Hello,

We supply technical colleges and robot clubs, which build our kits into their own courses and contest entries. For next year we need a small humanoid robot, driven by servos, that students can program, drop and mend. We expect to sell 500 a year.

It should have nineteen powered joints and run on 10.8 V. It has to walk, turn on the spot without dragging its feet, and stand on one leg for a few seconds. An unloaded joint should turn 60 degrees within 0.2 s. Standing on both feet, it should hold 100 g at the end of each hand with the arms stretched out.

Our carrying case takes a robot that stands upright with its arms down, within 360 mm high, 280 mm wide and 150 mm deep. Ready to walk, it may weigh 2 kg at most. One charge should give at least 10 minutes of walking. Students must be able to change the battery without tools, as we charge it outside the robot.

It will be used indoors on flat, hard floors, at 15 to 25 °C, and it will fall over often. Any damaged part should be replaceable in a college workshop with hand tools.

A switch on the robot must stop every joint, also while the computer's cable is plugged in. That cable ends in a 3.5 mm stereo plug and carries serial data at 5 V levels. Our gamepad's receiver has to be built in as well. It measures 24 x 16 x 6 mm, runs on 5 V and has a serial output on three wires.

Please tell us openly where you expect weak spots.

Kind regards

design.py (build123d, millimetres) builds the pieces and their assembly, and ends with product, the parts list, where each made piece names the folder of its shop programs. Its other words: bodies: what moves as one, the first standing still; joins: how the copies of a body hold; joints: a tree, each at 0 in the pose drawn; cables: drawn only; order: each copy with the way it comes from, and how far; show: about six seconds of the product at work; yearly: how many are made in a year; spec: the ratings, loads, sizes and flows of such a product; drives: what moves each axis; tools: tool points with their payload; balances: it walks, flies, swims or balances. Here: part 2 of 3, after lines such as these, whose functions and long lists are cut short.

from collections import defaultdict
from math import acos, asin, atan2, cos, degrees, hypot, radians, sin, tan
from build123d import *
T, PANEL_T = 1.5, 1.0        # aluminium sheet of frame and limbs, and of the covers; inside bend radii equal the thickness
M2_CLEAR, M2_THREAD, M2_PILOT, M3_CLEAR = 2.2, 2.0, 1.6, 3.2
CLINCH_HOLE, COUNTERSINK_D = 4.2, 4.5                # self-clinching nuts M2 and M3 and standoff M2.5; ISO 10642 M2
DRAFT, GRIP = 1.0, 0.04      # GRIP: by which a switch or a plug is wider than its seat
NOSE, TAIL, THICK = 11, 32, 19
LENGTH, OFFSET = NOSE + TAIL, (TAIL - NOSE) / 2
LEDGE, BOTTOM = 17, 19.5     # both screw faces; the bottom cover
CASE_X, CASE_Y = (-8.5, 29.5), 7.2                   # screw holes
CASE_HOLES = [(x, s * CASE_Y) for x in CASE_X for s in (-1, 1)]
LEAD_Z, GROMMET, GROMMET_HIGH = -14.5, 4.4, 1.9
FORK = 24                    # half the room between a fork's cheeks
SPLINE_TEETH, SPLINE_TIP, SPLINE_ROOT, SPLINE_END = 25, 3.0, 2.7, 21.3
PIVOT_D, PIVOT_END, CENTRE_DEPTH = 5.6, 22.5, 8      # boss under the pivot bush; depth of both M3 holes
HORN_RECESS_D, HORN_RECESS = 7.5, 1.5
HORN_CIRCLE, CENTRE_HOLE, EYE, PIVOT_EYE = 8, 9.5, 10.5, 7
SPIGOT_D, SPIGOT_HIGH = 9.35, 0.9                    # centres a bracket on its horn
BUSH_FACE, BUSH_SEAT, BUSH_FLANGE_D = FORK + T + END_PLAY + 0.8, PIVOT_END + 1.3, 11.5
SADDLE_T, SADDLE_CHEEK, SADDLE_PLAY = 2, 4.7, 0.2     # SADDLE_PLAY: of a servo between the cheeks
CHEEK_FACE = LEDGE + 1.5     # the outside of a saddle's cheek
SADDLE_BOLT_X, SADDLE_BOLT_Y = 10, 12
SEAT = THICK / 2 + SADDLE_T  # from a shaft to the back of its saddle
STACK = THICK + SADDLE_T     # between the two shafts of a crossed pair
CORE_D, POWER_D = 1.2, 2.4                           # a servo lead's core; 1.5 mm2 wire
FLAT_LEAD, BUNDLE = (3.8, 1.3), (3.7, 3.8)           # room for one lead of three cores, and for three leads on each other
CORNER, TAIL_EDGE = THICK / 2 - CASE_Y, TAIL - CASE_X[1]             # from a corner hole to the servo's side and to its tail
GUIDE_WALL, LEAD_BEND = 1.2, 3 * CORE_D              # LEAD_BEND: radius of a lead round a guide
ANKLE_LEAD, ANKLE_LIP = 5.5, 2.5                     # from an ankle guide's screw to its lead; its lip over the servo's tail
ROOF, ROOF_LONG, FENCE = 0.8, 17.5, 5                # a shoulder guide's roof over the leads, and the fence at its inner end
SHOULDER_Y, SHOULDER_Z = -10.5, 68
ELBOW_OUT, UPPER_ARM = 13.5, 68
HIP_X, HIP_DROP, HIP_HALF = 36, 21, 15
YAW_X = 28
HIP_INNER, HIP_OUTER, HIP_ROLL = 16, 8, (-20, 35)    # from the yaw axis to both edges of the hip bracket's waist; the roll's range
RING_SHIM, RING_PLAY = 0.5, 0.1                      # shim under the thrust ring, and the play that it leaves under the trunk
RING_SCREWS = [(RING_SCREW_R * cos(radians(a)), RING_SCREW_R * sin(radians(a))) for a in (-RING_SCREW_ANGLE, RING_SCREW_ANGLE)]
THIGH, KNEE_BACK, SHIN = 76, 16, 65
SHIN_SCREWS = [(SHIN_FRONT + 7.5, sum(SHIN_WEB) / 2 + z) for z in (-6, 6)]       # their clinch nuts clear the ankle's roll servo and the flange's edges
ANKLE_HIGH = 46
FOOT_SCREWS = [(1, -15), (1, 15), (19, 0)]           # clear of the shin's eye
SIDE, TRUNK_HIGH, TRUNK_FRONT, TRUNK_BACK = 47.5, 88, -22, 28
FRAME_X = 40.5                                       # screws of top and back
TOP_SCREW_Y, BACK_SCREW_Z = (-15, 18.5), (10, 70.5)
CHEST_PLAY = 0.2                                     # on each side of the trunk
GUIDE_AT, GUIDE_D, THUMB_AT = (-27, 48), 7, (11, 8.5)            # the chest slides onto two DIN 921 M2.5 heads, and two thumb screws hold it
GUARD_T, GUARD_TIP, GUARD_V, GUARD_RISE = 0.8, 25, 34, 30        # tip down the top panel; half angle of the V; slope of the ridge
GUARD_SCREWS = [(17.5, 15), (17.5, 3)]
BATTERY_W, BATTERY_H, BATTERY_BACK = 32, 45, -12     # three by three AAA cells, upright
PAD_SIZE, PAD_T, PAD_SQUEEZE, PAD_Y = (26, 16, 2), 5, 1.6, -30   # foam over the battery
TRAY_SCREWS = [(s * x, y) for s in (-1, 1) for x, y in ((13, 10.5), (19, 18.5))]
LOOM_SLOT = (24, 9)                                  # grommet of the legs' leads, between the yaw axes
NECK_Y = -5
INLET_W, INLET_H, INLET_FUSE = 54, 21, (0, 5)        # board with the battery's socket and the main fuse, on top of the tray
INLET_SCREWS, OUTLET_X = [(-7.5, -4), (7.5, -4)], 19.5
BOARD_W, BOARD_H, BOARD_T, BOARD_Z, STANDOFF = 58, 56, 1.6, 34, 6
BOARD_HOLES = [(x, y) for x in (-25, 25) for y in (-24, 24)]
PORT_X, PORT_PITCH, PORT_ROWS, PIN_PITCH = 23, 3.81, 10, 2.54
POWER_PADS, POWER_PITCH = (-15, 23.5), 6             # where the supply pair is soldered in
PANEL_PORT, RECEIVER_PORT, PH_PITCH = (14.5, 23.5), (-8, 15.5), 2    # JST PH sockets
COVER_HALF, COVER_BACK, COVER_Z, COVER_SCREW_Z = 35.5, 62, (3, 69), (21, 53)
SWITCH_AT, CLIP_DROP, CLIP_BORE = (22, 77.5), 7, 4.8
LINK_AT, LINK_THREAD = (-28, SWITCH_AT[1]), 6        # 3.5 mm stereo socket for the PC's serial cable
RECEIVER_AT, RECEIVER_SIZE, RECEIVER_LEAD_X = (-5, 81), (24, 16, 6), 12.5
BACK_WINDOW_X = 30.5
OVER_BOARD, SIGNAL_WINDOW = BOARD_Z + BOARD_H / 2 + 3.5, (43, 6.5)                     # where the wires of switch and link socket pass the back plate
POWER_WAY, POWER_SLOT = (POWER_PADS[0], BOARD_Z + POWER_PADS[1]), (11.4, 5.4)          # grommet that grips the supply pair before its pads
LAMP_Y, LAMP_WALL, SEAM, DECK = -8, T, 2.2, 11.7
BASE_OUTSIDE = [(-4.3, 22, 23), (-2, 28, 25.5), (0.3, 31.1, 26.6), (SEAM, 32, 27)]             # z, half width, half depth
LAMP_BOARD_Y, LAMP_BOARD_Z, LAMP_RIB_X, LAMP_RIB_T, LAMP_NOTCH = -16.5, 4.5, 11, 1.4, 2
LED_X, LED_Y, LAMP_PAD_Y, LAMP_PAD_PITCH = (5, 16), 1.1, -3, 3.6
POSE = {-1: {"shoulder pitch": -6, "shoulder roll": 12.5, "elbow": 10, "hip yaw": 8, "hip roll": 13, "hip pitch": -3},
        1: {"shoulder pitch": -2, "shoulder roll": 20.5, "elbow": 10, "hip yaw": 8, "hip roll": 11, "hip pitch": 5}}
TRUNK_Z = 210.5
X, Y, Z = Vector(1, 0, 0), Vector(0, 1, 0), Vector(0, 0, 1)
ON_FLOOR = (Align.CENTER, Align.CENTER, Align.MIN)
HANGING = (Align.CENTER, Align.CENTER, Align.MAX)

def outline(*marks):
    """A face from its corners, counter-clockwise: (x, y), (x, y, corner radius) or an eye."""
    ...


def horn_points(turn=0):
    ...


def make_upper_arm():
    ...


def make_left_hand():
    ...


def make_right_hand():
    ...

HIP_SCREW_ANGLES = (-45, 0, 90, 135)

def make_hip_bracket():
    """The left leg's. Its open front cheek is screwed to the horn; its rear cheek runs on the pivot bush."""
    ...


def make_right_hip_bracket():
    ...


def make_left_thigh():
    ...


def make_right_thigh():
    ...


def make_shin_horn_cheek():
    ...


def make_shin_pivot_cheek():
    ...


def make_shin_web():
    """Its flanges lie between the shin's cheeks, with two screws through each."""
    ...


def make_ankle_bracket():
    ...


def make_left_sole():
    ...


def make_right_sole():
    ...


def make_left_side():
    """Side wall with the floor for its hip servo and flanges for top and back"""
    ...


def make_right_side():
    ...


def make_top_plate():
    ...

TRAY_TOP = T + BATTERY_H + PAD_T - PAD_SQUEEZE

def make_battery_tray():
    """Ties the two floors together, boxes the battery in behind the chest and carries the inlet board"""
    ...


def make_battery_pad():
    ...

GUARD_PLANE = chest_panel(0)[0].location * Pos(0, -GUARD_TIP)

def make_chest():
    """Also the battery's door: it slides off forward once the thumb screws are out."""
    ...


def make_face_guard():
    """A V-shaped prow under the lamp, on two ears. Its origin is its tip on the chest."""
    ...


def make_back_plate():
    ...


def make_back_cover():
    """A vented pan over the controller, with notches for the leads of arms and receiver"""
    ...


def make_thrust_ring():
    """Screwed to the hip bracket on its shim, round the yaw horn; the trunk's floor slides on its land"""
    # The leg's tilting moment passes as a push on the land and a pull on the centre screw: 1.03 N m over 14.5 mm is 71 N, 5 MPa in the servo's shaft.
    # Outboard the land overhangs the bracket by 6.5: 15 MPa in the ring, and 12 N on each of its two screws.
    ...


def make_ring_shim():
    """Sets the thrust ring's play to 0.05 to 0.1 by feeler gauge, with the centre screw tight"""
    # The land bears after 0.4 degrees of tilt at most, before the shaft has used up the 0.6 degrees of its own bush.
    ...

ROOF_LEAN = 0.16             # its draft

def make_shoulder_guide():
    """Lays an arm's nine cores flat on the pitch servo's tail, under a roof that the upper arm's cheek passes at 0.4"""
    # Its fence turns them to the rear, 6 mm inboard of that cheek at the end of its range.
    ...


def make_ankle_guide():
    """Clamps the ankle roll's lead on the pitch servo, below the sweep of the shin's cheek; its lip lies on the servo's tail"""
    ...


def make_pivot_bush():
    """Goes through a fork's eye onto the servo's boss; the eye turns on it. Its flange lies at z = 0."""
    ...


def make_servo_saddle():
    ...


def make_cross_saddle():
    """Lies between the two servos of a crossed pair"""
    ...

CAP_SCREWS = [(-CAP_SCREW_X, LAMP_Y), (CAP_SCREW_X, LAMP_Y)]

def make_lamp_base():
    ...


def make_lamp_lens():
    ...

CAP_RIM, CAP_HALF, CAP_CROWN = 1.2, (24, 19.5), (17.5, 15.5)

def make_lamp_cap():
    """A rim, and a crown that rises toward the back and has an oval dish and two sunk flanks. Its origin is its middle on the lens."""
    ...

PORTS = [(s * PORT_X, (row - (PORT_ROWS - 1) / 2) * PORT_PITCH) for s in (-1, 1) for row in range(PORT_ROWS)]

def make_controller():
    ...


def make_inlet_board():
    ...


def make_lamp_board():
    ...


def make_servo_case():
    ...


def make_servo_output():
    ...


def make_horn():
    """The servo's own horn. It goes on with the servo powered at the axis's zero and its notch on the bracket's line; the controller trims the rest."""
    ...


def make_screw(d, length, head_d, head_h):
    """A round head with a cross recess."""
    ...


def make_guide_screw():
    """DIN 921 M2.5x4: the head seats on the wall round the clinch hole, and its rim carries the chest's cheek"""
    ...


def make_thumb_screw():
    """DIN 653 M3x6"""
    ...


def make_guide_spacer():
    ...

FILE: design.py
def make_countersunk_screw(length):
    with BuildPart() as part:
        Cone(1, COUNTERSINK_D / 2, COUNTERSINK_D / 2 - 1, align=HANGING)
        Cylinder(1, length, align=HANGING)
    return part.part


def make_lock_nut(d, flats, high, overall):
    with BuildPart() as part:
        with BuildSketch():
            RegularPolygon(flats / 2, 6, major_radius=False)
        extrude(amount=high)
        Cylinder(flats / 2 - 0.2, overall, align=ON_FLOOR)
        Hole(d / 2)
    return part.part


def make_clinch_nut(d):
    with BuildPart() as part:
        Cylinder(3.15, 1.5, align=ON_FLOOR)
        Cylinder(CLINCH_HOLE / 2, 0.9, align=HANGING)
        Hole(d / 2)
    return part.part


def make_cable_clip():
    """A nylon P-clip. Its origin is its screw hole on the plate; the loop's axis runs along x."""
    wall, r = 0.75, CLIP_BORE / 2
    with BuildPart() as part:
        with BuildSketch(Plane.YZ):
            add(outline((-CLIP_DROP, 0), (3, 0), (3, 2 * wall), (-CLIP_DROP, 2 * wall)))
            with Locations((-CLIP_DROP, r + wall)):
                Circle(r + wall - 0.01)
                Circle(r, mode=Mode.SUBTRACT)
        extrude(amount=3, both=True)
        Hole(M2_CLEAR / 2)
    return part.part


def make_standoff():
    with BuildPart() as part:
        Cylinder(CLINCH_HOLE / 2, STANDOFF, align=ON_FLOOR)
        Hole(1.25)
    return part.part


def make_battery():
    with BuildPart() as part:
        with BuildSketch():
            RectangleRounded(BATTERY_W, BATTERY_W, 5)
        extrude(amount=BATTERY_H)
        chamfer(part.edges().group_by(Axis.Z)[-1], 1)
    return part.part


def make_switch():
    with BuildPart() as part:
        Box(21, 15, 2, align=ON_FLOOR)
        Box(19, 12.7, 11, align=HANGING)
        with Locations((-3.5, 0, -11), (3.5, 0, -11)):
            Box(0.8, 4.8, 6.1, align=HANGING)
        with BuildSketch(Plane.XZ):
            add(outline((-8.3, 2), (8.3, 2), (8.3, 5.1), (-8.3, 3.1)))
        extrude(amount=5, both=True)
    return part.part


LINK_BODY, LINK_LUGS, LINK_NOSE = 10, 4, 4.5


def make_link_socket():
    """Its shoulder lies at z = 0, behind the plate"""
    with BuildPart() as part:
        Cylinder(4, LINK_BODY, align=HANGING)
        Cylinder(LINK_THREAD / 2, LINK_NOSE, align=ON_FLOOR)
        with Locations((0, 0, -LINK_BODY)), GridLocations(PIN_PITCH, 0, 3, 1):
            Box(0.4, 2, LINK_LUGS, align=HANGING)
        with Locations((0, 0, LINK_NOSE)):
            Cylinder(1.8, LINK_NOSE + LINK_BODY - 0.5, align=HANGING, mode=Mode.SUBTRACT)
    return part.part


def make_link_nut():
    with BuildPart() as part:
        with BuildSketch():
            RegularPolygon(4, 6, major_radius=False)
            Circle(LINK_THREAD / 2, mode=Mode.SUBTRACT)
        extrude(amount=2)
    return part.part


def make_receiver():
    with BuildPart() as part:
        with BuildSketch():
            RectangleRounded(*RECEIVER_SIZE[:2], 1.5)
        extrude(amount=RECEIVER_SIZE[2])
        chamfer(part.edges().group_by(Axis.Z)[-1], 0.5)
    return part.part


XT30_W, XT30_H, XT30_PITCH, XT30_WALL, XT30_NOSE, XT30_PORT, XT30_PLUG = 10.2, 5.2, 5, 0.7, 6.5, 13, 9
XT30_OUTLET, XT30_LUG, XT30_LEG = 8, 3, 4            # board types: from the mating face to the pins (as XT30_PORT) and to the lugs; the bare part of a leg


def xt30_section(inset=0.0):
    """Keyed by the two cut corners at its minus pole."""
    w, h = XT30_W / 2 - inset, XT30_H / 2 - inset
    return outline((-w, -h), (w - h / 2, -h), (w, -h / 2), (w, h / 2), (w - h / 2, h), (-w, h))


def make_xt30_male(length):
    """Its mouth lies at z = 0"""
    with BuildPart() as part:
        extrude(xt30_section(), amount=-length)
        extrude(xt30_section(XT30_WALL + GRIP / 2), amount=-XT30_NOSE, mode=Mode.SUBTRACT)
    return part.part


def make_xt30_female(length):
    with BuildPart() as part:
        extrude(xt30_section(), amount=length)
        extrude(xt30_section(XT30_WALL), amount=-XT30_NOSE)
    return part.part


def make_board_xt30(housing, pins, lugs):
    """Lies on a board at +y, with its two legs and two mounting lugs soldered through it; drawn down to the board's face"""
    with BuildPart() as part:
        add(housing)
        with Locations((0, XT30_H / 2, pins * (1 - XT30_LEG / 2 / abs(pins)))), GridLocations(XT30_PITCH, 0, 2, 1):
            Box(1.6, XT30_H / 2 + 0.8, XT30_LEG + 1.6, align=(Align.CENTER, Align.MAX, Align.CENTER))
        with Locations((0, XT30_H / 2, lugs)), GridLocations(XT30_W - 0.2, 0, 2, 1):
            Box(1.4, XT30_H / 2, 2, align=(Align.CENTER, Align.MAX, Align.CENTER))
    return part.part


def make_power_port():
    return make_board_xt30(make_xt30_male(XT30_PORT - XT30_LEG), -XT30_PORT, -XT30_LUG)


def make_outlet_port():
    return make_board_xt30(make_xt30_female(XT30_OUTLET - XT30_LEG), XT30_OUTLET, XT30_LUG)


PORT_SIZE, PLUG_SIZE, PORT_FLOOR = (9.2, 3.5, 7), (7.7, 2.5, 13), 1.5
PANEL_SIZES, RECEIVER_SIZES = (((n * PH_PITCH + 1.9, 4.5, 6), (n * PH_PITCH + 0.8, 3, 6.5)) for n in (5, 3))     # JST PH: socket and plug


def plug_section(size):
    """A plug with its key."""
    with BuildSketch() as section:
        Rectangle(*size[:2])
        with Locations((PIN_PITCH, size[1] / 2)):
            Rectangle(0.8, 1.2)
    return section.sketch


def make_plug(size):
    with BuildPart() as part:
        extrude(plug_section(size), amount=size[2])
    return part.part


def make_port(size, plug_size):
    with BuildPart() as part:
        Box(*size, align=ON_FLOOR)
        with BuildSketch(Plane.XY.offset(PORT_FLOOR)):
            add(plug_section((plug_size[0] - GRIP, plug_size[1])))
        extrude(amount=size[2], mode=Mode.SUBTRACT)
    return part.part


def make_grommet(slot, sheet):
    long, wide = slot
    with BuildPart() as part:
        with BuildSketch():
            SlotOverall(long, wide)
        extrude(amount=sheet)
        with BuildSketch(Plane.XY.offset(-1), Plane.XY.offset(sheet)):
            SlotOverall(long + 1.4, wide + 1.4)
        extrude(amount=1)
        with BuildSketch():
            SlotOverall(long - 3, wide - 3)
        extrude(amount=3, both=True, mode=Mode.SUBTRACT)
    return part.part


def make_cable_tie(wide, thick):
    """Drawn tight round leads of this section, on the inner side of their way out"""
    with BuildPart() as part:
        with BuildSketch():
            RectangleRounded(wide + 1.7, thick + 1.7, 1.4)
            with Locations((wide / 2 + 2, 0)):
                Rectangle(3.5, 2.8)
            RectangleRounded(wide, thick, 0.6, mode=Mode.SUBTRACT)
        extrude(amount=0.9, both=True)
    return part.part


def make_tape(wide, thick, long):
    """Some turns of tape, tight round a bundle of this section."""
    with BuildPart() as part:
        with BuildSketch():
            RectangleRounded(wide + 2, thick + 2, 1.6)
            RectangleRounded(wide, thick, 0.6, mode=Mode.SUBTRACT)
        extrude(amount=long / 2, both=True)
    return part.part


# ---------------------------------------------------------------- Skeleton
SIDES = {-1: "right", 1: "left"}
frames = {"trunk": Pos(0, 0, TRUNK_Z)}
joints, mounts = [], {}


def point(body, p):
    return [round(v, 3) for v in (frames[body] * Pos(p)).position]


def heading(place, way):
    return [round(v, 5) for v in (place * Pos(way)).position - place.position]


def axis(name, on, moves, at, about, angle, limits, case, shaft, tail):
    """One servo axis. limits count from the upright stance; case is the link that carries the servo."""
    frames[moves] = frames[on] * Pos(at) * Location((0, 0, 0), about, angle)
    joints.append({"name": name, "type": "hinge", "on": on, "moves": moves, "at": point(on, at), "axis": heading(frames[on], about),
                   "range": [round(a - angle, 1) for a in limits]})
    lie = Plane((0, 0, 0), x_dir=tail, z_dir=shaft).location
    ends = [(on, Pos(at) * lie), (moves, lie)]
    mounts[name] = ends if case == on else ends[::-1]


def shin_angle(pose):
    """The lean of the shin that sets the sole on the floor."""
    drop = (TRUNK_Z + T + LEDGE - FORK - HIP_DROP - ANKLE_HIGH) / cos(radians(pose["hip roll"]))
    thigh = THIGH * cos(radians(pose["hip pitch"])) + KNEE_BACK * sin(radians(pose["hip pitch"]))
    return degrees(acos((drop - thigh) / hypot(SHIN, KNEE_BACK)) - atan2(KNEE_BACK, SHIN))


# The ranges are those that servo and brackets allow
axis("neck", "trunk", "head", (0, NECK_Y, TRUNK_HIGH - T - LEDGE), Z, 0, (-90, 90), "trunk", Z, Y)
for s, side in SIDES.items():
    pose, out = POSE[s], X * s
    pose.update({"knee": pose["hip pitch"] - shin_angle(pose), "ankle pitch": -shin_angle(pose), "ankle roll": pose["hip roll"]})
    for name, on, moves, at, about, limits, case, shaft, tail in [
            ("shoulder pitch", "trunk", "shoulder", (s * (SIDE + FORK), SHOULDER_Y, SHOULDER_Z), -X, (-90, 170), "shoulder", -out, Y),
            ("shoulder roll", "shoulder", "upper arm", (s * OFFSET, OFFSET, -STACK), Y * -s, (0, 150), "shoulder", -Y, -out),
            ("elbow", "upper arm", "hand", (s * ELBOW_OUT, -OFFSET, -UPPER_ARM), -X, (-60, 90), "upper arm", out, Y),
            ("hip yaw", "trunk", "hip fork", (s * YAW_X, 0, T + LEDGE), Z * s, (-20, 45), "trunk", -Z, -Y),
            ("hip roll", "hip fork", "hip", (s * (HIP_X - YAW_X - OFFSET), 0, -FORK - HIP_DROP), Y * -s, HIP_ROLL, "hip", -Y, out),
            ("hip pitch", "hip", "thigh", (s * OFFSET, -OFFSET, -STACK), -X, (-60, 100), "hip", -out, Y),
            ("knee", "thigh", "shin", (0, KNEE_BACK, -THIGH), X, (-3, 115), "thigh", -out, -Y),
            ("ankle pitch", "shin", "ankle", (0, -KNEE_BACK, -SHIN), -X, (-60, 60), "ankle", -out, Y),
            ("ankle roll", "ankle", "foot", (-s * OFFSET, OFFSET, STACK), Y * s, (-32, 35), "ankle", -Y, out)]:
        on, moves, case = (link if link == "trunk" else f"{side} {link}" for link in (on, moves, case))
        axis(f"{side} {name}", on, moves, at, about, pose[name], limits, case, shaft, tail)


# ---------------------------------------------------------------- Copies, and the order in which they go together
places, bodies = defaultdict(list), {body: [] for body in frames}
order, joins, drives = [], [], []
FLIP, HERE = Rot(180, 0, 0), Pos()


def copy(piece, body, place):
    places[piece].append(frames[body] * place)
    bodies[body].append(f"{piece}-{len(places[piece])}")
    return bodies[body][-1]


def fit(piece, body, place=HERE, way=Z, travel=30, points=((0, 0),)):
    """The step that brings these copies in from a way of their own."""
    return {"put": [copy(piece, body, place * Pos(*p)) for p in points], "from": heading(frames[body] * place, way), "travel": travel}


def screws(piece, body, seat, points=((0, 0),)):
    return fit(piece, body, seat, Z, 9, points)


def clinch_nuts(host, body, seat, points, piece="Clinch nut"):
    """Pressed into this copy after anodising."""
    step = fit(piece, body, seat, Z, 3, points)
    joins.extend([nut, host, "press"] for nut in step["put"])
    return step


def group(name, steps, body, way, travel=60):
    order.append({"group": name, "steps": steps})
    return {"put": ["@" + name], "from": heading(frames[body], way), "travel": travel}


def servo(name, way):
    (body, place), (out, out_place) = mounts[name]
    pair = [copy("Servo case", body, place), copy("Servo output", out, out_place)]
    # KRS-4024 class at 10.8 V: 10.5 kg cm stalled, 0.17 s for 60 degrees; the rated torque is an estimate
    drives.append({"joint": name, "by": pair, "rated": 0.45, "peak": 1.03, "speed": 350, "brake": False})
    return {"put": pair, "from": heading(frames[body], way), "travel": 40}


def horn(name):
    out, place = mounts[name][1]
    return fit("Horn", out, place * Pos(0, 0, FORK), Z, 10)


def centre_screw(name):
    out, place = mounts[name][1]
    return screws("Centre screw", out, place * Pos(0, 0, FORK - HORN_RECESS))


def horn_on(name):
    return [horn(name), centre_screw(name)]


def horn_screws(name):
    out, place = mounts[name][1]
    return screws("Horn screw", out, place * Pos(0, 0, FORK + T), horn_points(45))


def over_spigot(step, name, way=1):
    """A fork slides on with its pivot cheek close to the servo, and then drops over the horn's spigot. way is -1 where the servo is the one that moves."""
    body, place = mounts[name][0]
    shift = Vector(heading(frames[body] * place, Z)) * (way * (SPIGOT_HIGH + 0.1))
    return {"put": step["put"], "path": [[round(v, 4) for v in move] for move in (shift, Vector(step["from"]) * step["travel"])]}


def wrap(piece, body, place):
    return {"put": [copy(piece, body, place)], "in_place": "wound" if "tape" in piece else "tied"}


def sided(s, v):
    """A point or way of the left side, on side s."""
    return Vector(s * v.X, v.Y, v.Z)


def lead_tape(s, link, place):
    at, across, way = (sided(s, Vector(v)) for v in (place.position, heading(place, X), heading(place, Z)))
    return wrap("Lead tape", f"{SIDES[s]} {link}", Plane(at, x_dir=across, z_dir=way).location)


def close_fork(name, points=horn_points()):
    """Four screws into the horn; the pivot bush and its screw from the other side."""
    (body, place), (out, out_place) = mounts[name]
    return [screws("Horn screw", out, out_place * Pos(0, 0, FORK + T), points), fit("Pivot bush", body, place * FLIP * Pos(0, 0, BUSH_FACE), Z, 9),
            screws("Centre screw", body, place * FLIP * Pos(0, 0, BUSH_SEAT))]


def plate_screws(name):
    body, place = mounts[name][0]
    return screws("Case screw", body, place * Pos(0, 0, LEDGE + T), CASE_HOLES)


def in_saddle(name, away):
    """A servo goes into its saddle, which lies against the way it comes from. A shoulder's outer tail screw goes in later, with the guide."""
    body, place = mounts[name][0]
    y, outer = -CASE_Y * round(Vector(heading(place, Y)).dot(away)), CASE_X[:1] if "shoulder pitch" in name else CASE_X
    return [servo(name, away), *[screws("Case screw", body, place * turn * Pos(0, 0, CHEEK_FACE), [(x, k * y) for x in holes])
                                 for turn, k, holes in ((HERE, 1, CASE_X), (FLIP, -1, outer))]]


def crossed_pair(body, upper, lower, turn):
    place = mounts[upper][0][1]
    middle = Pos((place * Pos(OFFSET, 0, 0)).position - Z * (STACK / 2))
    return [fit("Cross saddle", body, middle * Rot(0, 0, turn)), *in_saddle(upper, Z), *in_saddle(lower, -Z)]


def hung_servo(name, columns, rows):
    """An elbow or knee servo under its bracket."""
    body, place = mounts[name][0]
    middle = Pos((place * Pos(OFFSET, 0, 0)).position + Z * (SEAT - SADDLE_T / 2))
    bolts = [(c * SADDLE_BOLT_X, k * SADDLE_BOLT_Y) for c in columns for k in rows]
    return [fit("Servo saddle", body, middle, -Z), screws("Saddle bolt", body, middle * FLIP * Pos(0, 0, SADDLE_T / 2), [(x, -y) for x, y in bolts]),
            screws("Saddle nut", body, middle * Pos(0, 0, SADDLE_T / 2 + T), bolts), *in_saddle(name, -Z), *horn_on(name)]


def outward(s):
    return Rot(0, 0, 90 - 90 * s)


def wall(s, x):
    """A seat on the trunk's side, with y and z as its coordinates and the screws' heads toward s."""
    return Plane((x, 0, 0), x_dir=Y, z_dir=X * s).location


def on_wall(s, points):
    return [(y, s * z) for y, z in points]


def trunk_side(s, side):
    pitch, roll, yaw = (f"{side} {name}" for name in ("shoulder pitch", "shoulder roll", "hip yaw"))
    shoulder = group(f"{side} shoulder", [*crossed_pair(f"{side} shoulder", pitch, roll, 90), *horn_on(roll)], "trunk", X * s, 20)
    host, flange = f"{side.title()} side-1", TRUNK_HIGH - 2 * T
    steps = [fit(f"{side.title()} side", "trunk"),
             clinch_nuts(host, "trunk", wall(-s, s * (SIDE - T)), on_wall(-s, [GUIDE_AT]), "Guide screw nut"),
             clinch_nuts(host, "trunk", wall(-s, s * (SIDE - T)), on_wall(-s, [THUMB_AT]), "Thumb screw nut"),
             screws("Guide screw", "trunk", wall(s, s * SIDE), on_wall(s, [GUIDE_AT])),
             clinch_nuts(host, "trunk", Pos(0, 0, flange) * FLIP, [(s * FRAME_X, -y) for y in TOP_SCREW_Y]),
             clinch_nuts(host, "trunk", Plane.XZ.offset(T - TRUNK_BACK).location, [(s * FRAME_X, z) for z in BACK_SCREW_Z + COVER_SCREW_Z]),
             fit("Horn", "trunk", mounts[pitch][1][1] * Pos(0, 0, FORK), -Z), horn_screws(pitch), shoulder, centre_screw(pitch),
             {"put": servo(yaw, Z)["put"], "path": [[0, 0, 6.5], [-40 * s, 0, 0]]}, plate_screws(yaw)]
    return group(f"{side} side", steps, "trunk", X * s, 50)


def arm(s, side):
    upper, elbow, roll = f"{side} upper arm", f"{side} elbow", f"{side} shoulder roll"
    steps = [fit("Upper arm", upper, outward(s)), *hung_servo(elbow, (-s, 0), (-1, 1)),
             over_spigot(fit(f"{side.title()} hand", f"{side} hand", HERE, -Z), elbow), *close_fork(elbow)]
    shoulder, pitch_servo = mounts[f"{side} shoulder pitch"][0]
    seat = pitch_servo * FLIP * Pos(CASE_X[1], 0, CHEEK_FACE)
    return [over_spigot(group(f"{side} arm", steps, upper, -Z, 40), roll), *close_fork(roll),
            fit("Guide spacer", shoulder, seat * Pos(0, s * CASE_Y, LEDGE - CHEEK_FACE), Z, 5), fit("Shoulder guide", shoulder, seat, X, 15),
            screws("Shoulder guide screw", shoulder, seat * Pos(0, 0, T), [(0, -CASE_Y), (0, CASE_Y)]), lead_tape(s, "shoulder", SHOULDER_TAPE)]


def shin_frame(s, shin):
    steps = [fit("Shin web", shin)]
    for k, cheek in ((-s, "Shin horn cheek"), (s, "Shin pivot cheek")):
        steps += [clinch_nuts(steps[0]["put"][0], shin, wall(-k, k * (FORK - T)), on_wall(-k, SHIN_SCREWS)),
                  fit(cheek, shin, wall(1, k * (FORK + T / 2) - T / 2), Z * k, 10),
                  screws("Shin screw", shin, wall(k, k * (FORK + T)), on_wall(k, SHIN_SCREWS))]
    return steps


def leg(s, side):
    fork, hip, thigh, shin, ankle, foot = (f"{side} {link}" for link in ("hip fork", "hip", "thigh", "shin", "ankle", "foot"))
    yaw, roll, pitch, knee, ankle_pitch, ankle_roll = (f"{side} {name}" for name in ("hip yaw", "hip roll", "hip pitch", "knee", "ankle pitch", "ankle roll"))
    on_floor = Pos(0, 0, -ANKLE_HIGH)
    bracket = fit("Ankle bracket", foot, outward(s))
    corner = mounts[ankle_pitch][0][1] * Pos(CASE_X[1], s * CASE_Y, LEDGE)
    steps = [*crossed_pair(hip, roll, pitch, 0), *horn_on(roll), *horn_on(pitch),
             over_spigot(group(thigh, [fit(f"{side.title()} thigh", thigh), *hung_servo(knee, (-1, 1), (0, 1))], thigh, -Z, 40), pitch), *close_fork(pitch),
             over_spigot(group(shin, shin_frame(s, shin), shin, -Z, 30), knee), *close_fork(knee),
             over_spigot(group(ankle, [*crossed_pair(ankle, ankle_roll, ankle_pitch, 0), *horn_on(ankle_roll), *horn_on(ankle_pitch),
                                       fit("Ankle guide", ankle, corner, Z, 10), screws("Case screw", ankle, corner * Pos(0, 0, T))], ankle, -Z, 50), ankle_pitch, -1),
             *close_fork(ankle_pitch),
             over_spigot(group(foot, [bracket, clinch_nuts(bracket["put"][0], foot, on_floor * outward(s) * Pos(0, 0, 2 * T), FOOT_SCREWS)], foot, -Z, 60), ankle_roll),
             *close_fork(ankle_roll),
             fit(f"{side.title()} sole", foot, on_floor, -Z, 20), screws("Sole screw", foot, on_floor * outward(s) * FLIP, FOOT_SCREWS)]
    hip_points = [(HORN_CIRCLE * cos(radians(a)), s * HORN_CIRCLE * sin(radians(a))) for a in HIP_SCREW_ANGLES]
    seat = outward(s) * Pos(0, 0, -FORK)
    yoke = [horn(yaw), fit("Hip bracket" if s > 0 else "Right hip bracket", fork, Pos(s * (HIP_X - YAW_X), 0, -FORK), -Z), horn_screws(yaw),
            fit("Ring shim", fork, seat, Z, 10), fit("Thrust ring", fork, seat * Pos(0, 0, RING_SHIM), Z, 10),
            screws("Horn screw", fork, seat * FLIP * Pos(0, 0, T), RING_SCREWS)]
    return [group(fork, yoke, fork, -Z, 20), centre_screw(yaw), over_spigot(group(f"{side} leg", steps, hip, -Z, 40), roll, -1), *close_fork(roll, hip_points)]


def head():
    lamp = Pos(0, 0, FORK)
    board = lamp * Pos(0, LAMP_BOARD_Y, LAMP_BOARD_Z) * Rot(90, 0, 0)
    return [group("lamp base", [horn("neck"), fit("Lamp base", "head", lamp), horn_screws("neck")], "head", Z, 20), centre_screw("neck"),
            fit("Lamp board", "head", board, Y, 15), wrap("Lamp tie", "head", LAMP_TIE),
            fit("Lamp lens", "head", lamp), fit("Lamp cap", "head", lamp * Pos(0, LAMP_Y, DECK)),
            screws("Cap screw", "head", lamp * Pos(0, 0, DECK + CAP_RIM + 0.2), CAP_SCREWS)]


BACK = Plane((0, TRUNK_BACK, 0), x_dir=-X, z_dir=Y).location         # x to the robot's right, y up, z to the rear
ON_BOARD = BACK * Pos(0, BOARD_Z, STANDOFF)
PLUG_SEAT = ON_BOARD * Pos(0, 0, BOARD_T + PORT_FLOOR)
ON_INLET = Pos(0, PAD_Y, TRAY_TOP + STANDOFF + BOARD_T)              # the inlet board's upper face, at hand behind the chest
XT30 = ON_INLET * Plane((-INLET_W / 2, 0, XT30_H / 2), x_dir=Y, z_dir=-X).location
OUTLET = ON_INLET * Plane((OUTLET_X, INLET_H / 2, XT30_H / 2), x_dir=-X, z_dir=-Y).location
LOOM_TAPE, LOOM_TIE_Z = Pos(0, -8, -11) * Rot(-35, 0, 0), 6.5
LAMP_BACK = LAMP_Y + BASE_OUTSIDE[-1][2]
LAMP_TIE = Pos(0, LAMP_BACK - 4.5, FORK + SEAM - 0.4) * Rot(-105, 0, 0)
SHOULDER_TAPE = Plane((27, 10, -3), x_dir=Z, z_dir=Y).location
THIGH_TAPE = Plane((-30, -3, -36), x_dir=X, z_dir=Z).location
SHIN_TAPE = Plane((-32, -2, -24), x_dir=X, z_dir=Z).location


def facing_out(piece, seat, travel, points):
    """Ports and plugs: those of the first column are turned half round, so that the same pole lies outward on both."""
    names = [copy(piece, "trunk", seat * Pos(x, y) * outward(1 if x > 0 else -1)) for x, y in points]
    return {"put": names, "from": [0, 1, 0], "travel": travel}


def inlet():
    """Socket and main fuse are screwed to the tray, so that the pull of the battery's plug goes into the frame."""
    board = [fit("Inlet board", "trunk", ON_INLET * Pos(0, 0, -BOARD_T)), fit("Power port", "trunk", XT30, -Y, 5), fit("Outlet port", "trunk", OUTLET, -Y, 5)]
    posts = fit("Standoff", "trunk", Pos(0, PAD_Y, TRAY_TOP), -Z, 10, INLET_SCREWS)
    joins.extend([[post, "Battery tray-1", "press"] for post in posts["put"]] + [[f"{kind} port-1", "Inlet board-1", "solder"] for kind in ("Power", "Outlet")])
    return [posts, group("inlet", board, "trunk", Z, 10), screws("Board screw", "trunk", ON_INLET, INLET_SCREWS)]


def back():
    top, outside, low = ON_BOARD * Pos(0, 0, BOARD_T), BACK * Pos(0, 0, PANEL_T), [(s * FRAME_X, BACK_SCREW_Z[0]) for s in SIDES]
    board = [fit("Controller", "trunk", ON_BOARD), facing_out("Servo port", top, 5, PORTS),
             fit("Panel port", "trunk", top, Z, 5, [PANEL_PORT]), fit("Receiver port", "trunk", top, Z, 5, [RECEIVER_PORT])]
    posts = fit("Standoff", "trunk", BACK * Pos(0, BOARD_Z), -Z, 10, BOARD_HOLES)
    steps = [fit("Back plate", "trunk", BACK), posts, fit("Power grommet", "trunk", BACK * Pos(*POWER_WAY), -Z, 6),
             fit("Power switch", "trunk", outside * Pos(*SWITCH_AT)), fit("Link socket", "trunk", BACK * Pos(*LINK_AT), -Z, 10),
             screws("Link nut", "trunk", outside, [LINK_AT]), fit("Receiver", "trunk", outside * Pos(*RECEIVER_AT), Z, 10),
             group("controller", board, "trunk", Y, 10), screws("Board screw", "trunk", top, BOARD_HOLES),
             fit("Panel plug", "trunk", PLUG_SEAT, Z, 10, [PANEL_PORT]), fit("Receiver plug", "trunk", PLUG_SEAT, Z, 10, [RECEIVER_PORT])]
    joins.extend([post, "Back plate-1", "press"] for post in posts["put"])
    joins.append(["Power grommet-1", "Back plate-1", "snap"])
    joins.append(["Receiver-1", "Back plate-1", "glue"])             # double-sided foam tape
    joins.extend([["Power switch-1", "Back plate-1", "press"], ["Power plug-1", "Power port-1", "press"], ["Outlet plug-1", "Outlet port-1", "press"]])
    for kind, count in (("Servo", len(PORTS)), ("Panel", 1), ("Receiver", 1)):
        for k in range(1, count + 1):
            joins.extend([[f"{kind} port-{k}", "Controller-1", "solder"], [f"{kind} plug-{k}", f"{kind} port-{k}", "press"]])
    return [group("back", steps, "trunk", Y, 30), screws("Panel screw", "trunk", outside, low), fit("Outlet plug", "trunk", OUTLET, -Z, 10)]


def covers():
    outside, clips = BACK * Pos(0, 0, PANEL_T), [(s * FRAME_X, BACK_SCREW_Z[1]) for s in SIDES]
    holes = [(s * x, y) for s in SIDES for x, y in GUARD_SCREWS]
    guard = [fit("Chest", "trunk"), fit("Face guard", "trunk", GUARD_PLANE), screws("Guard screw", "trunk", GUARD_PLANE * Pos(0, 0, GUARD_T), holes),
             fit("Guard nut", "trunk", GUARD_PLANE * Pos(0, 0, -PANEL_T) * Rot(0, 180, 0), Z, 5, holes)]
    return [fit("Cable clip", "trunk", outside, Z, 10, clips), screws("Frame screw", "trunk", outside * Pos(0, 0, 1.5), clips),
            facing_out("Servo plug", PLUG_SEAT, 10, PORTS), fit("Back cover", "trunk", HERE, Y, 40),
            screws("Frame screw", "trunk", outside * Pos(0, 0, PANEL_T), [(s * FRAME_X, z) for s in SIDES for z in COVER_SCREW_Z]),
            fit("Battery", "trunk", Pos(0, BATTERY_BACK - BATTERY_W / 2, T), -Y, 40), fit("Power plug", "trunk", XT30, Z, 10), group("chest", guard, "trunk", -Y, 70),
            *[screws("Thumb screw", "trunk", wall(s, s * (SIDE + CHEST_PLAY + PANEL_T)), on_wall(s, [THUMB_AT])) for s in SIDES]]


top_steps = [fit("Top plate", "trunk", Pos(0, 0, TRUNK_HIGH - T)), servo("neck", -Z), plate_screws("neck")]
main_steps = [fit("Battery tray", "trunk"), clinch_nuts("Battery tray-1", "trunk", Pos(0, 0, 2 * T), TRAY_SCREWS), fit("Grommet", "trunk", Pos(0, 0, T), Z, 6),
              *inlet(), fit("Battery pad", "trunk", Pos(0, PAD_Y, TRAY_TOP - PAD_T), -Z, 10),
              *[trunk_side(s, side) for s, side in SIDES.items()], screws("Frame screw", "trunk", FLIP, [(x, -y) for x, y in TRAY_SCREWS]),
              # The legs' leads are drawn up and tied while top and back are still open
              *[step for s, side in SIDES.items() for step in leg(s, side)], wrap("Loom tie", "trunk", Pos(0, 0, LOOM_TIE_Z)), wrap("Loom tape", "trunk", LOOM_TAPE),
              lead_tape(-1, "thigh", THIGH_TAPE), lead_tape(-1, "shin", SHIN_TAPE), *back(), group("top", top_steps, "trunk", Z, 45),
              screws("Frame screw", "trunk", Pos(0, 0, TRUNK_HIGH), [(s * FRAME_X, y) for s in SIDES for y in TOP_SCREW_Y]),
              *head(), *[step for s, side in SIDES.items() for step in arm(s, side)], *covers()]
order.extend(main_steps)
joins.extend([["Battery pad-1", "Battery tray-1", "glue"], ["Grommet-1", "Battery tray-1", "snap"]])

# ---------------------------------------------------------------- Leads
# 10.8 V: battery (9 NiMH cells, 800 mAh, 0.3 ohm, with a 70 C thermostat) > XT30 on the inlet board behind the chest (15 A, 30 A peak) > 15 A blade fuse
#   on that board > XT30 > 1.5 mm2 pair, gripped in a grommet > the controller's 1 milliohm shunt > 1.4 milliohm MOSFET > its servo plane >
#   a 1.5 A resettable fuse at each port. Walking takes 3 to 4 A, all servos at work 6.4 A.
#   All 19 stalled would take 24.7 A, which plugs, wires, shunt, MOSFET and copper bear; the battery's resistance holds it to 14.7 A.
#   A diode blows the fuse if the supply is reversed. The battery is charged outside the robot, by its own plug.
# 10.8 V, 0.1 A: shunt > 0.5 A resettable fuse > panel plug > rocker switch. It feeds the logic and the MOSFET's driver, so it stops every drive.
# Battery guard: the microcontroller reads volts and amps (0.2 V an amp) and adds the sag, 0.3 ohm x amps, back on. A pack at 10.8 V shows 8.9 V at 6.4 A,
#   and still counts as 10.8. It counts as flat under 9 V, which is 7.8 V at the terminals at 4 A, 7.1 at 6.4 A and 6.6 at 8 A; the regulator holds to 5.7.
#   The pack's heat is summed too, up to 4 kJ (61 C in a room at 25): a whole charge makes 3.5 kJ at 4 A, and 6.4 A reaches the limit after 5.4 of its 7.5 minutes.
#   At either limit the robot first sits down, and only then does the MOSFET open.
# 5 V, 70 mA: low-dropout regulator behind a diode and a reservoir, for the microcontroller, the gyro header and the radio receiver (own plug, second serial port).
# The link socket on the back (panel plug, first serial port) takes the PC's cable, for teaching motions and trimming.
#   Its lines have 5 V levels and series resistors, so the rocker switch stops the drives with that cable in too.
# Each servo holds its motor, H-bridge and potentiometer, draws 1.3 A stalled and has no brake. Its three cores (pulse, 10.8 V, ground) go to one 3 A port.
#   Ports from the bottom, on each side: ankle pitch, ankle roll, knee, hip pitch, hip roll, hip yaw, neck (left) or lamp (right; 20 mA),
#   shoulder roll, shoulder pitch, elbow.
# The loops behind shoulders, hips and knees are a fifth longer than the joints' ranges ask
CORES = {-1: "#dcdcdc plastic", 0: "#d8424e plastic", 1: "#1c1c1c plastic"}
WIDE, DEEP, HIGH = (way * (CORE_D + 0.05) for way in (X, Y, Z))      # the way in which a flat lead's cores lie side by side
PLUG_Y, PH_PLUG_Y = (PLUG_SEAT.position.Y + size[2] for size in (PLUG_SIZE, PANEL_SIZES[1]))
WINDOW_X, BOW_X = BACK_WINDOW_X + 1, COVER_HALF - 2
cables = []


def lead(s, route):
    """Three cores along a route of (link, point, spread of the cores, heading), given for the left side."""
    for k, finish in CORES.items():
        through = []
        for link, at, spread, *way in route:
            body = link if link in frames else f"{SIDES[s]} {link}"
            through.append([body, point(body, sided(s, Vector(at) + spread * k)), *(heading(frames[body], sided(s, Vector(w).normalized())) for w in way)])
        cables.append({"d": CORE_D, "finish": finish, "through": through})


def port_z(row):
    return BOARD_Z + PORTS[row][1]


def into_plug(row):
    return "trunk", (PORT_X, PLUG_Y, port_z(row)), X * PIN_PITCH, -Y


def through_back(row):
    """Out through the back plate's window and over into the plug"""
    z, r = port_z(row), (BOW_X - PORT_X) / 2
    return [("trunk", (WINDOW_X, TRUNK_BACK, z), HIGH, Y), ("trunk", (BOW_X, PLUG_Y, z), HIGH, Y),
            ("trunk", (PORT_X + r, PLUG_Y + r, z), (X - Y) * (PIN_PITCH / 2) + HIGH / 2, -X), into_plug(row)]


def through_floor(row, x, layer):
    """Through the tape between the hips, up through grommet and tie, and back between the yaw servos."""
    z, y = port_z(row), 1.3 * layer
    return [*through_tape("trunk", LOOM_TAPE * Pos(x, 0), layer, 3), ("trunk", (x, y, 0), WIDE, Z), ("trunk", (x, y, LOOM_TIE_Z + 1.5), WIDE, Z),
            ("trunk", (x + 3, y + 9, z - 1), WIDE * 0.7 + HIGH * 0.7), ("trunk", (20, 19, z), HIGH), *through_back(row)]


def through_tape(link, place, layer, half=6):
    """Straight through a tape or clip, as one of three flat layers."""
    across, way = (Vector(heading(place, v)) for v in (WIDE, Z))
    return [(link, (place * Pos(0, 1.3 * layer, z)).position, across, way) for z in (-half, half)]


def behind_shoulder(row, layer):
    """From the tape flat through the shoulder's guide, in a loop behind it, through the clip and in by the back cover's notch."""
    z, high, apart = port_z(row), CLIP.position.Z, 1.3 * layer
    tail, guide = TAIL + CORE_D / 2, []
    for centre, angles, turn in (((CHEEK_FACE, tail - LEAD_BEND), (0, 45, 90), 1), ((CHEEK_FACE - ROOF_LONG, tail + ROOF_LEAN + LEAD_BEND), (270, 225, 180), -1)):
        spokes = [X.rotate(Axis.Z, a) for a in angles]
        guide += [("shoulder", Vector(*centre, layer * BUNDLE[0]) + spoke * LEAD_BEND, HIGH, Z.cross(spoke) * turn) for spoke in spokes]
    loop = []
    for link, at, way in SHOULDER_LOOP:
        beside = Vector(way).cross(Z).normalized()
        loop.append((link, Vector(at) + beside * apart, beside.cross(Vector(way).normalized()) * HIGH.length, way))
    return [*through_tape("shoulder", SHOULDER_TAPE, layer, 5), *guide, *loop, *through_tape("trunk", CLIP, layer, 4),
            ("trunk", (31.3 + apart, 38.5, high + 0.5), HIGH, Y), ("trunk", (29.5 + apart, 53, 60), HIGH * 0.7 + WIDE * 0.7),
            ("trunk", (PORT_X + 1, PLUG_Y + 6.5, z + 4.5), WIDE * 1.5), into_plug(row)]


def behind_hip(layer):
    """From the thigh's tape in a loop to the rear, and forward again under the trunk."""
    return [*through_tape("thigh", THIGH_TAPE, layer), ("hip", (-25 + 1.5 * layer, 10 + 1.5 * layer, -38), WIDE), ("hip", (-22.5 + layer, 20 + 1.5 * layer, -26), WIDE),
            ("trunk", (4, 4 + layer, -43 + 1.5 * layer), WIDE), ("trunk", (2.3, -14 + 1.6 * layer, -29), WIDE)]


SHOULDER_LOOP = [("shoulder", (-4, 52, -4), (0, 1, -0.6)), ("trunk", (65, 66, 42), (-0.2, 1, -0.8)), ("trunk", (57.5, 72, 37), (-1, 0, 0)),
                 ("trunk", (50.5, 65, 41), (0, -1, 0.8)), ("trunk", (50.5, 38.5, 63), (0, -1, 0.2))]          # link, point, heading
CLIP = Plane((FRAME_X, TRUNK_BACK + PANEL_T + 0.75 + CLIP_BORE / 2, BACK_SCREW_Z[1] - CLIP_DROP), x_dir=Z, z_dir=-X).location
EXIT, EXIT_SIDE, EXIT_END = -LEAD_Z, NOSE + GROMMET_HIGH - 0.8, NOSE + GROMMET_HIGH      # where a lead leaves its grommet

for s in SIDES:
    lead(s, [("ankle", (EXIT - GROMMET / 2, -EXIT_SIDE, 0), HIGH, -X), ("ankle", (-13, -EXIT_SIDE, -3), HIGH, (-1, 0, -0.3)), ("ankle", (-27, -EXIT_SIDE, -7.5), HIGH, -X),
             ("ankle", (-39, -7, 7), HIGH * 0.7 + WIDE * 0.7), ("shin", (-35, -12, -42), WIDE), *through_tape("shin", SHIN_TAPE, -1),
             ("thigh", (-39, 27, -78), WIDE), ("thigh", (-38, 16, -60), WIDE), *behind_hip(-1), *through_floor(0, 2, -1)])
    # The ankle roll's lead runs down along the cases, 1.2 clear of the shin's cheek, and crosses that cheek's plane below its sweep
    lead(s, [("ankle", (-OFFSET - NOSE - 0.7, OFFSET + EXIT, STACK - GROMMET / 2), DEEP, -Z), ("ankle", (-OFFSET - NOSE - 0.7, OFFSET + EXIT, THICK / 2), DEEP, -Z),
             *[("ankle", (-LEDGE - CORE_D / 2, CASE_X[1] - ANKLE_LEAD, z - CASE_Y), DEEP, -Z) for z in (CORNER, -CORNER)],
             ("ankle", (-22.5, 24, -14), DEEP, -X), ("ankle", (-29.5, 24, -7), DEEP), ("ankle", (-32, 22, 10), WIDE * 0.7 + DEEP * 0.7),
             ("shin", (-32, 0, -40), WIDE), *through_tape("shin", SHIN_TAPE, 0),
             ("thigh", (-34, 29, -79), WIDE), ("thigh", (-34, 18, -60), WIDE), *behind_hip(0), *through_floor(1, 2, 0)])
    lead(s, [("thigh", (EXIT - GROMMET / 2, KNEE_BACK + EXIT_SIDE, -THIGH), HIGH, -X), ("thigh", (-10, 31, -71), HIGH), ("thigh", (-24, 27, -57), HIGH),
             ("thigh", (-31, 14, -51), WIDE * 0.7 + HIGH * 0.7), *behind_hip(1), *through_floor(2, 2, 1)])
    lead(s, [("hip", (OFFSET + EXIT - GROMMET / 2, -OFFSET - EXIT_SIDE, -STACK), HIGH, -X), ("hip", (8, -23.5, -21.5), HIGH), ("hip", (-6, -23.7, -22), HIGH),
             ("hip", (-18, -28, -20), HIGH * 0.7 + WIDE * 0.7), ("trunk", (7, -31, -35), WIDE), ("trunk", (6.5, -19, -24), WIDE), *through_floor(3, 6, -0.5)])
    lead(s, [("hip", (-EXIT_END, EXIT, 0), DEEP, -X), ("hip", (-19, 16, 2), DEEP * 0.7 + WIDE * 0.7), ("trunk", (5, 18, -18), WIDE),
             ("trunk", (5.5, 7, -16), WIDE), ("trunk", (6, -2, -27), WIDE), ("trunk", (6.3, -11.5, -23), WIDE), *through_floor(4, 6, 0.5)])
    lead(s, [("trunk", (YAW_X, EXIT_END, T + LEDGE + EXIT), HIGH, Y), *through_back(5)])
    lead(s, [("shoulder", (OFFSET + EXIT_END, OFFSET + EXIT, -STACK), DEEP, X), ("shoulder", (32, 20, -20), DEEP * 0.7 + HIGH * 0.7), ("shoulder", (36, 6, -17), HIGH),
             ("shoulder", (31, -3, -9), HIGH), *behind_shoulder(7, -1)])
    lead(s, [("upper arm", (ELBOW_OUT - EXIT, -OFFSET - EXIT_END, -UPPER_ARM), WIDE, (0.3, -1, 0.5)), ("upper arm", (4, -28, -61), WIDE), ("upper arm", (8.5, -28, -49), WIDE),
             ("upper arm", (10.3, -24.6, -35), WIDE, (0, 0.6, 1)), ("shoulder", (36, -7, -27), WIDE),
             ("shoulder", (41, -6, -10), WIDE * 0.7 + HIGH * 0.7), ("shoulder", (33, -3, -3), HIGH), *behind_shoulder(9, 1)])
    lead(s, [("shoulder", (EXIT + GROMMET / 2, -EXIT_SIDE, 0), HIGH, X), ("shoulder", (25, -10, -0.5), HIGH), ("shoulder", (28, -3, -2), HIGH), *behind_shoulder(8, 0)])

NECK_EXIT_Z = TRUNK_HIGH - T - LEDGE - EXIT
lead(1, [("trunk", (GROMMET / 2, NECK_Y - EXIT_SIDE, NECK_EXIT_Z), HIGH, X), ("trunk", (8, NECK_Y - EXIT_SIDE, 53.5), HIGH, (1, 0, -0.4)),
         ("trunk", (14, -9, 51), HIGH), ("trunk", (24, 6, 47), HIGH), *through_back(6)])
lead(-1, [("head", (0, LAMP_BOARD_Y, FORK + LAMP_BOARD_Z + LAMP_PAD_Y), X * -LAMP_PAD_PITCH, (0, 1, 0.3)), ("head", (0, 0, FORK + 4), -WIDE * 1.5),
          ("head", LAMP_TIE.position, -WIDE, heading(LAMP_TIE, Z)), ("head", (0, LAMP_BACK, FORK + SEAM - 1.1), -WIDE, Y),
          ("trunk", (8, 23, 94), -WIDE * 0.7 + DEEP * 0.7), ("trunk", (22, 19, 93), DEEP),
          ("trunk", (28, 7, 90.5), WIDE), ("trunk", (29, 1, 80), WIDE),
          ("trunk", (30, -12, 74), WIDE), ("trunk", (30, -20, 62), WIDE), ("trunk", (30, -12, 51), WIDE),       # slack for the neck's turn
          ("trunk", (30, 8, 48), WIDE * 0.7 + HIGH * 0.7), *through_back(6)])


def wire(d, finish, *route):
    """One wire in the trunk, along a route of (point, heading)"""
    cables.append({"d": d, "finish": finish, "through": [["trunk", point("trunk", at), list(Vector(way).normalized())] for at, way in route]})


def ph_pin(port, k):
    return Vector(-port[0] + k * PH_PITCH, PH_PLUG_Y, BOARD_Z + port[1])


for k, finish in ((-1, CORES[0]), (1, CORES[1])):                    # from the battery to its plug, and from the inlet board's outlet to the controller
    plug, outlet = ((place * Pos(k * XT30_PITCH / 2, 0, z)).position for place, z in ((XT30, XT30_PLUG), (OUTLET, -XT30_PORT)))
    pad = Vector(k * POWER_PITCH / 2 - POWER_PADS[0], ON_BOARD.position.Y, POWER_WAY[1])
    wire(POWER_D, finish, ((4 - 1.5 * k, -42, T + BATTERY_H), Z), ((-4.5, -43.5, 54.5 - 1.3 * k), -X), ((-36, -43.5, 54.5 - 1.3 * k), -X),
         ((-43.3 - 0.8 * k, -36.5 + k, 57.5 - 0.9 * k), (0, 1, 0.4)), (plug, X))
    wire(POWER_D, finish, (outlet, Y), ((17.3, 9, 58.5 - 1.5 * k), (0.3 * k - 0.15, 1, 0)), (pad - Y * (STANDOFF + 2), Y), (pad, Y))

for k in (-1, 0):                                                    # rocker switch
    pin, lug = ph_pin(PANEL_PORT, k - 1), Vector(7 * k + 3.5 - SWITCH_AT[0], TRUNK_BACK + PANEL_T - 17.1, SWITCH_AT[1])
    wire(CORE_D, CORES[0], (lug, -Y), (((lug.X + pin.X) / 2, lug.Y - 6, 71.5), -Z), ((pin.X, lug.Y, OVER_BOARD), Y), ((pin.X, pin.Y, OVER_BOARD), Y),
         ((pin.X, pin.Y + 4, pin.Z + 4), -Z), (pin, -Y))
for k, finish in CORES.items():
    pin, lug = ph_pin(PANEL_PORT, 1 - k), Vector(k * PIN_PITCH - LINK_AT[0], TRUNK_BACK - LINK_BODY - LINK_LUGS, LINK_AT[1])       # link socket
    wire(CORE_D, CORES[-k], (lug, -Y), ((23 + 2 * k, lug.Y - 6, 71.5), (-1, 0, -1.5)), ((17.5 + 1.3 * k, lug.Y + 2, OVER_BOARD), Y), ((17.5 + 1.3 * k, 48, OVER_BOARD), Y),
         ((10, 56 + 1.3 * k, OVER_BOARD), -X), ((-3, 56 + 1.3 * k, OVER_BOARD), -X), (pin + Y * 4, -Y), (pin, -Y))
    pin, x, y = ph_pin(RECEIVER_PORT, k), RECEIVER_LEAD_X + 1.3 * k, TRUNK_BACK + PANEL_T + RECEIVER_SIZE[2] / 2                    # receiver
    wire(CORE_D, finish, ((x, y, RECEIVER_AT[1] - RECEIVER_SIZE[1] / 2), -Z), ((x, y, COVER_Z[1]), -Z), ((x, y + 5, 64), Y), ((x, 49, 57), -Z), (pin, -Y))


def copies(piece, shape):
    return [place * shape for place in places[piece]]


if __name__ == "__main__":
    assembly = Compound(children=[
        *copies("Left side", make_left_side()),  # Left side
        *copies("Right side", make_right_side()),  # Right side
        *copies("Top plate", make_top_plate()),  # Top plate
        *copies("Battery tray", make_battery_tray()),  # Battery tray
        *copies("Battery pad", make_battery_pad()),  # Battery pad
        *copies("Chest", make_chest()),  # Chest
        *copies("Face guard", make_face_guard()),  # Face guard
        *copies("Back plate", make_back_plate()),  # Back plate
        *copies("Back cover", make_back_cover()),  # Back cover
        *copies("Upper arm", make_upper_arm()),  # Upper arm
        *copies("Left hand", make_left_hand()),  # Left hand
        *copies("Right hand", make_right_hand()),  # Right hand
        *copies("Hip bracket", make_hip_bracket()),  # Hip bracket
        *copies("Right hip bracket", make_right_hip_bracket()),  # Right hip bracket
        *copies("Thrust ring", make_thrust_ring()),  # Thrust ring
        *copies("Ring shim", make_ring_shim()),  # Ring shim
        *copies("Shoulder guide", make_shoulder_guide()),  # Shoulder guide
        *copies("Ankle guide", make_ankle_guide()),  # Ankle guide
        *copies("Left thigh", make_left_thigh()),  # Left thigh
        *copies("Right thigh", make_right_thigh()),  # Right thigh
        *copies("Shin web", make_shin_web()),  # Shin web
        *copies("Shin horn cheek", make_shin_horn_cheek()),  # Shin horn cheek
        *copies("Shin pivot cheek", make_shin_pivot_cheek()),  # Shin pivot cheek
        *copies("Ankle bracket", make_ankle_bracket()),  # Ankle bracket
        *copies("Left sole", make_left_sole()),  # Left sole
        *copies("Right sole", make_right_sole()),  # Right sole
        *copies("Horn", make_horn()),  # Horn
        *copies("Pivot bush", make_pivot_bush()),  # Pivot bush
        *copies("Cross saddle", make_cross_saddle()),  # Cross saddle
        *copies("Servo saddle", make_servo_saddle()),  # Servo saddle
        *copies("Lamp base", make_lamp_base()),  # Lamp base
        *copies("Lamp lens", make_lamp_lens()),  # Lamp lens
        *copies("Lamp cap", make_lamp_cap()),  # Lamp cap
        *copies("Lamp board", make_lamp_board()),  # Lamp board
        *copies("Controller", make_controller()),  # Controller
        *copies("Inlet board", make_inlet_board()),  # Inlet board
        *copies("Servo case", make_servo_case()),  # Servo case
        *copies("Servo output", make_servo_output()),  # Servo output
        *copies("Battery", make_battery()),  # Battery
        *copies("Power switch", make_switch()),  # Power switch
        *copies("Servo port", make_port(PORT_SIZE, PLUG_SIZE)),  # Servo port
        *copies("Servo plug", make_plug(PLUG_SIZE)),  # Servo plug
        *copies("Power port", make_power_port()),  # Power port
        *copies("Power plug", make_xt30_female(XT30_PLUG)),  # Power plug
        *copies("Outlet port", make_outlet_port()),  # Outlet port
        *copies("Outlet plug", make_xt30_male(XT30_PORT)),  # Outlet plug
        *copies("Panel port", make_port(*PANEL_SIZES)),  # Panel port
        *copies("Panel plug", make_plug(PANEL_SIZES[1])),  # Panel plug
        *copies("Receiver port", make_port(*RECEIVER_SIZES)),  # Receiver port
        *copies("Receiver plug", make_plug(RECEIVER_SIZES[1])),  # Receiver plug
        *copies("Receiver", make_receiver()),  # Receiver
        *copies("Link socket", make_link_socket()),  # Link socket
        *copies("Link nut", make_link_nut()),  # Link nut
        *copies("Lead tape", make_tape(*BUNDLE, 10)),  # Lead tape
        *copies("Loom tape", make_tape(15.7, 3.8, 5)),  # Loom tape
        *copies("Grommet", make_grommet(LOOM_SLOT, T)),  # Grommet
        *copies("Power grommet", make_grommet(POWER_SLOT, PANEL_T)),  # Power grommet
        *copies("Lamp tie", make_cable_tie(*FLAT_LEAD)),  # Lamp tie
        *copies("Loom tie", make_cable_tie(15.7, 3.8)),  # Loom tie
        *copies("Cable clip", make_cable_clip()),  # Cable clip
        *copies("Standoff", make_standoff()),  # Standoff
        *copies("Clinch nut", make_clinch_nut(M2_THREAD)),  # Clinch nut
        *copies("Thumb screw nut", make_clinch_nut(3)),  # Thumb screw nut
        *copies("Thumb screw", make_thumb_screw()),  # Thumb screw
        *copies("Guide screw", make_guide_screw()),  # Guide screw
        *copies("Guide screw nut", make_clinch_nut(2.5)),  # Guide screw nut
        *copies("Guide spacer", make_guide_spacer()),  # Guide spacer
        *copies("Shoulder guide screw", make_screw(2, 8, 3.2, 0.7)),  # Shoulder guide screw
        *copies("Shin screw", make_screw(2, 5, 3.8, 1.3)),  # Shin screw
        *copies("Horn screw", make_screw(2, 6, 3.2, 0.7)),  # Horn screw
        *copies("Case screw", make_screw(2, 6, 3.2, 0.7)),  # Case screw
        *copies("Frame screw", make_screw(2, 5, 3.8, 0.7)),  # Frame screw
        *copies("Panel screw", make_screw(2, 4, 3.8, 0.7)),  # Panel screw
        *copies("Centre screw", make_screw(3, 8, 7, 1.4)),  # Centre screw
        *copies("Guard screw", make_screw(2.5, 5, 5, 2.1)),  # Guard screw
        *copies("Guard nut", make_lock_nut(2.5, 5, 2, 2.75)),  # Guard nut
        *copies("Board screw", make_screw(2.5, 5, 5, 2.1)),  # Board screw
        *copies("Cap screw", make_screw(2, 7, 3.2, 0.7)),  # Cap screw
        *copies("Sole screw", make_countersunk_screw(5)),  # Sole screw
        *copies("Saddle bolt", make_countersunk_screw(6)),  # Saddle bolt
        *copies("Saddle nut", make_lock_nut(2, 4, 1.6, 2.2)),  # Saddle nut
    ])


def thread(male, d, pitch, start, end):
    return {"male": male, "d": d, "pitch": pitch, "from": list(start), "to": list(end)}


def small_screw(name, d, pitch, length, grams, finish="#77777a steel"):
    return {"bought": name, "material": "steel", "finish": finish, "grams": grams, "threads": [thread(True, d, pitch, (0, 0, 0), (0, 0, -length))]}


def made(material, finish, *names):
    return {name: {"folder": name.lower().replace(" ", "_"), "material": material, "finish": finish} for name in names}


SHEET, GOLD, SILVER = "aluminium 5052-H32", "#d2a23c anodised", "#9fa0a0 anodised"
SERVO = "robot servo of the KRS-4024 class, 10.8 V 1.3 A, 10.5 kg cm, with lead"

product = {
    "name": "19-axis servo humanoid",
    "yearly": 500,
    "pieces": {
        **made(SHEET, GOLD, "Left side", "Right side", "Top plate", "Chest", "Back plate", "Back cover",
               "Left hand", "Right hand", "Shin web", "Shin horn cheek", "Shin pivot cheek", "Left sole", "Right sole"),
        **made(SHEET, SILVER, "Battery tray", "Upper arm", "Hip bracket", "Right hip bracket", "Left thigh", "Right thigh", "Ankle bracket"),
        **made(SHEET, "polished aluminium", "Face guard"),
        **made("acetal (POM)", "black plastic", "Thrust ring"),
        **made("stainless steel 304", "stainless steel", "Ring shim"),
        **made("PA6", "black plastic", "Shoulder guide", "Ankle guide"),
        **made("acetal (POM)", "#d8d8d4 plastic", "Pivot bush"),
        **made("PA6-GF30", "black plastic", "Cross saddle", "Servo saddle"),
        **made("PC", "clear #c81418", "Lamp base", "Lamp lens"),
        **made("ABS", "#9a9aa0 plastic", "Lamp cap"),
        **made("foam", "black foam", "Battery pad"),
        **made("FR4", "green", "Controller", "Inlet board", "Lamp board"),
        "Servo case": {"bought": SERVO, "material": "PA6-GF30", "finish": "#2b2b2d plastic", "grams": 46, "threads": [
            thread(False, 3, 0.5, (0, 0, -PIVOT_END), (0, 0, CENTRE_DEPTH - PIVOT_END)),
            *[thread(False, 2, 0.4, (x, y, k * LEDGE), (x, y, k * (LEDGE - 6))) for x, y in CASE_HOLES for k in (-1, 1)]]},
        "Servo output": {"bought": SERVO, "material": "acetal (POM)", "finish": "white plastic", "grams": 2,
                         "threads": [thread(False, 3, 0.5, (0, 0, SPLINE_END), (0, 0, SPLINE_END - CENTRE_DEPTH))]},
        "Horn": {"bought": "round horn 20 mm, as supplied with the servo for its 6 mm serration", "material": "acetal (POM)", "finish": "black plastic", "grams": 1.6},
        "Battery": {"bought": "NiMH battery pack 10.8 V 800 mAh, nine high-drain AAA cells, with 70 C thermostat, lead and keyed XT30 plug",
                    "finish": "#24418c plastic", "grams": 125},
        "Power switch": {"bought": "SWITCH rocker"},
        "Servo port": {"bought": "keyed pin header socket, 3 pins at 2.54, 3 A", "finish": "black plastic", "grams": 0.25},
        "Servo plug": {"bought": "keyed servo plug, 3 pins at 2.54, 3 A", "finish": "black plastic", "grams": 0.3},
        "Power port": {"bought": "XT30PW-M keyed board socket with mounting lugs, 15 A, 30 A peak", "material": "PA6", "finish": "yellow plastic", "grams": 1.3},
        "Power plug": {"bought": "XT30U-F keyed plug, 15 A, 30 A peak", "material": "PA6", "finish": "yellow plastic", "grams": 1},
        "Outlet port": {"bought": "XT30PW-F keyed board socket with mounting lugs, 15 A, 30 A peak", "material": "PA6", "finish": "yellow plastic", "grams": 1.3},
        "Outlet plug": {"bought": "XT30U-M keyed plug, 15 A, 30 A peak", "material": "PA6", "finish": "yellow plastic", "grams": 1},
        "Panel port": {"bought": "JST PH socket B5B-PH, 5 pins at 2.0, 2 A", "finish": "white plastic", "grams": 0.25},
        "Panel plug": {"bought": "JST PH plug PHR-5, 5 pins at 2.0, 2 A", "finish": "white plastic", "grams": 0.25},
        "Receiver port": {"bought": "JST PH socket B3B-PH, 3 pins at 2.0, 2 A", "finish": "white plastic", "grams": 0.15},
        "Receiver plug": {"bought": "JST PH plug PHR-3, 3 pins at 2.0, 2 A", "finish": "white plastic", "grams": 0.15},
        "Receiver": {"bought": "2.4 GHz gamepad receiver, 5 V 30 mA, serial output, with lead", "material": "ABS", "finish": "black plastic", "grams": 3},
        "Link socket": {"bought": "3.5 mm stereo panel socket, M6x0.5 bush", "material": "brass", "finish": "nickel", "grams": 2,
                        "threads": [thread(True, LINK_THREAD, 0.5, (0, 0, 0), (0, 0, LINK_NOSE))]},
        "Link nut": {"bought": "panel nut M6x0.5", "material": "brass", "finish": "nickel", "grams": 0.4,
                     "threads": [thread(False, LINK_THREAD, 0.5, (0, 0, 0), (0, 0, 2))]},
        "Lead tape": {"bought": "paper tape 10 wide, wound round the leads", "finish": "#d9c56a plastic", "grams": 0.1},
        "Loom tape": {"bought": "paper tape 5 wide, wound round the leads", "finish": "#d9c56a plastic", "grams": 0.1},
        "Grommet": {"bought": "oval rubber grommet for a 24 x 9 slot in 1.5 sheet", "material": "rubber", "finish": "black rubber", "grams": 0.4},
        "Power grommet": {"bought": "oval rubber grommet for an 11.4 x 5.4 slot in 1.0 sheet", "material": "rubber", "finish": "black rubber", "grams": 0.2},
        "Lamp tie": {"bought": "miniature cable tie 1.8 wide", "material": "PA6", "finish": "black plastic", "grams": 0.1},
        "Loom tie": {"bought": "cable tie 1.8 x 70", "material": "PA6", "finish": "black plastic", "grams": 0.1},
        "Cable clip": {"bought": "nylon P-clip, 4.8 bore", "material": "PA6", "finish": "black plastic", "grams": 0.2},
        "Standoff": {"bought": "STANDOFF M2.5x6"},
        "Clinch nut": {"bought": "self-clinching nut M2, for a 4.2 hole", "material": "steel", "finish": "zinc steel", "grams": 0.38,
                       "threads": [thread(False, 2, 0.4, (0, 0, 1.5), (0, 0, -0.9))]},
        "Thumb screw nut": {"bought": "CLINCH M3"},
        "Thumb screw": small_screw("flat knurled thumb screw DIN 653 M3x6", 3, 0.5, 6, 2.4, "nickel"),
        "Guide screw": small_screw("large-head screw DIN 921 M2.5x4 with locking patch", 2.5, 0.45, 4, 0.55, "nickel"),
        "Guide screw nut": {"bought": "CLINCH M2.5"},
        "Guide spacer": {"bought": "nylon spacer 2.2 x 4 x 1.5", "material": "PA6", "finish": "black plastic", "grams": 0.02},
        "Shoulder guide screw": small_screw("low-head screw M2x8 with locking patch, cross recess", 2, 0.4, 8, 0.19, "blackened steel"),
        "Shin screw": small_screw("cheese-head screw M2x5 with locking patch, cross recess", 2, 0.4, 5, 0.2, "nickel"),
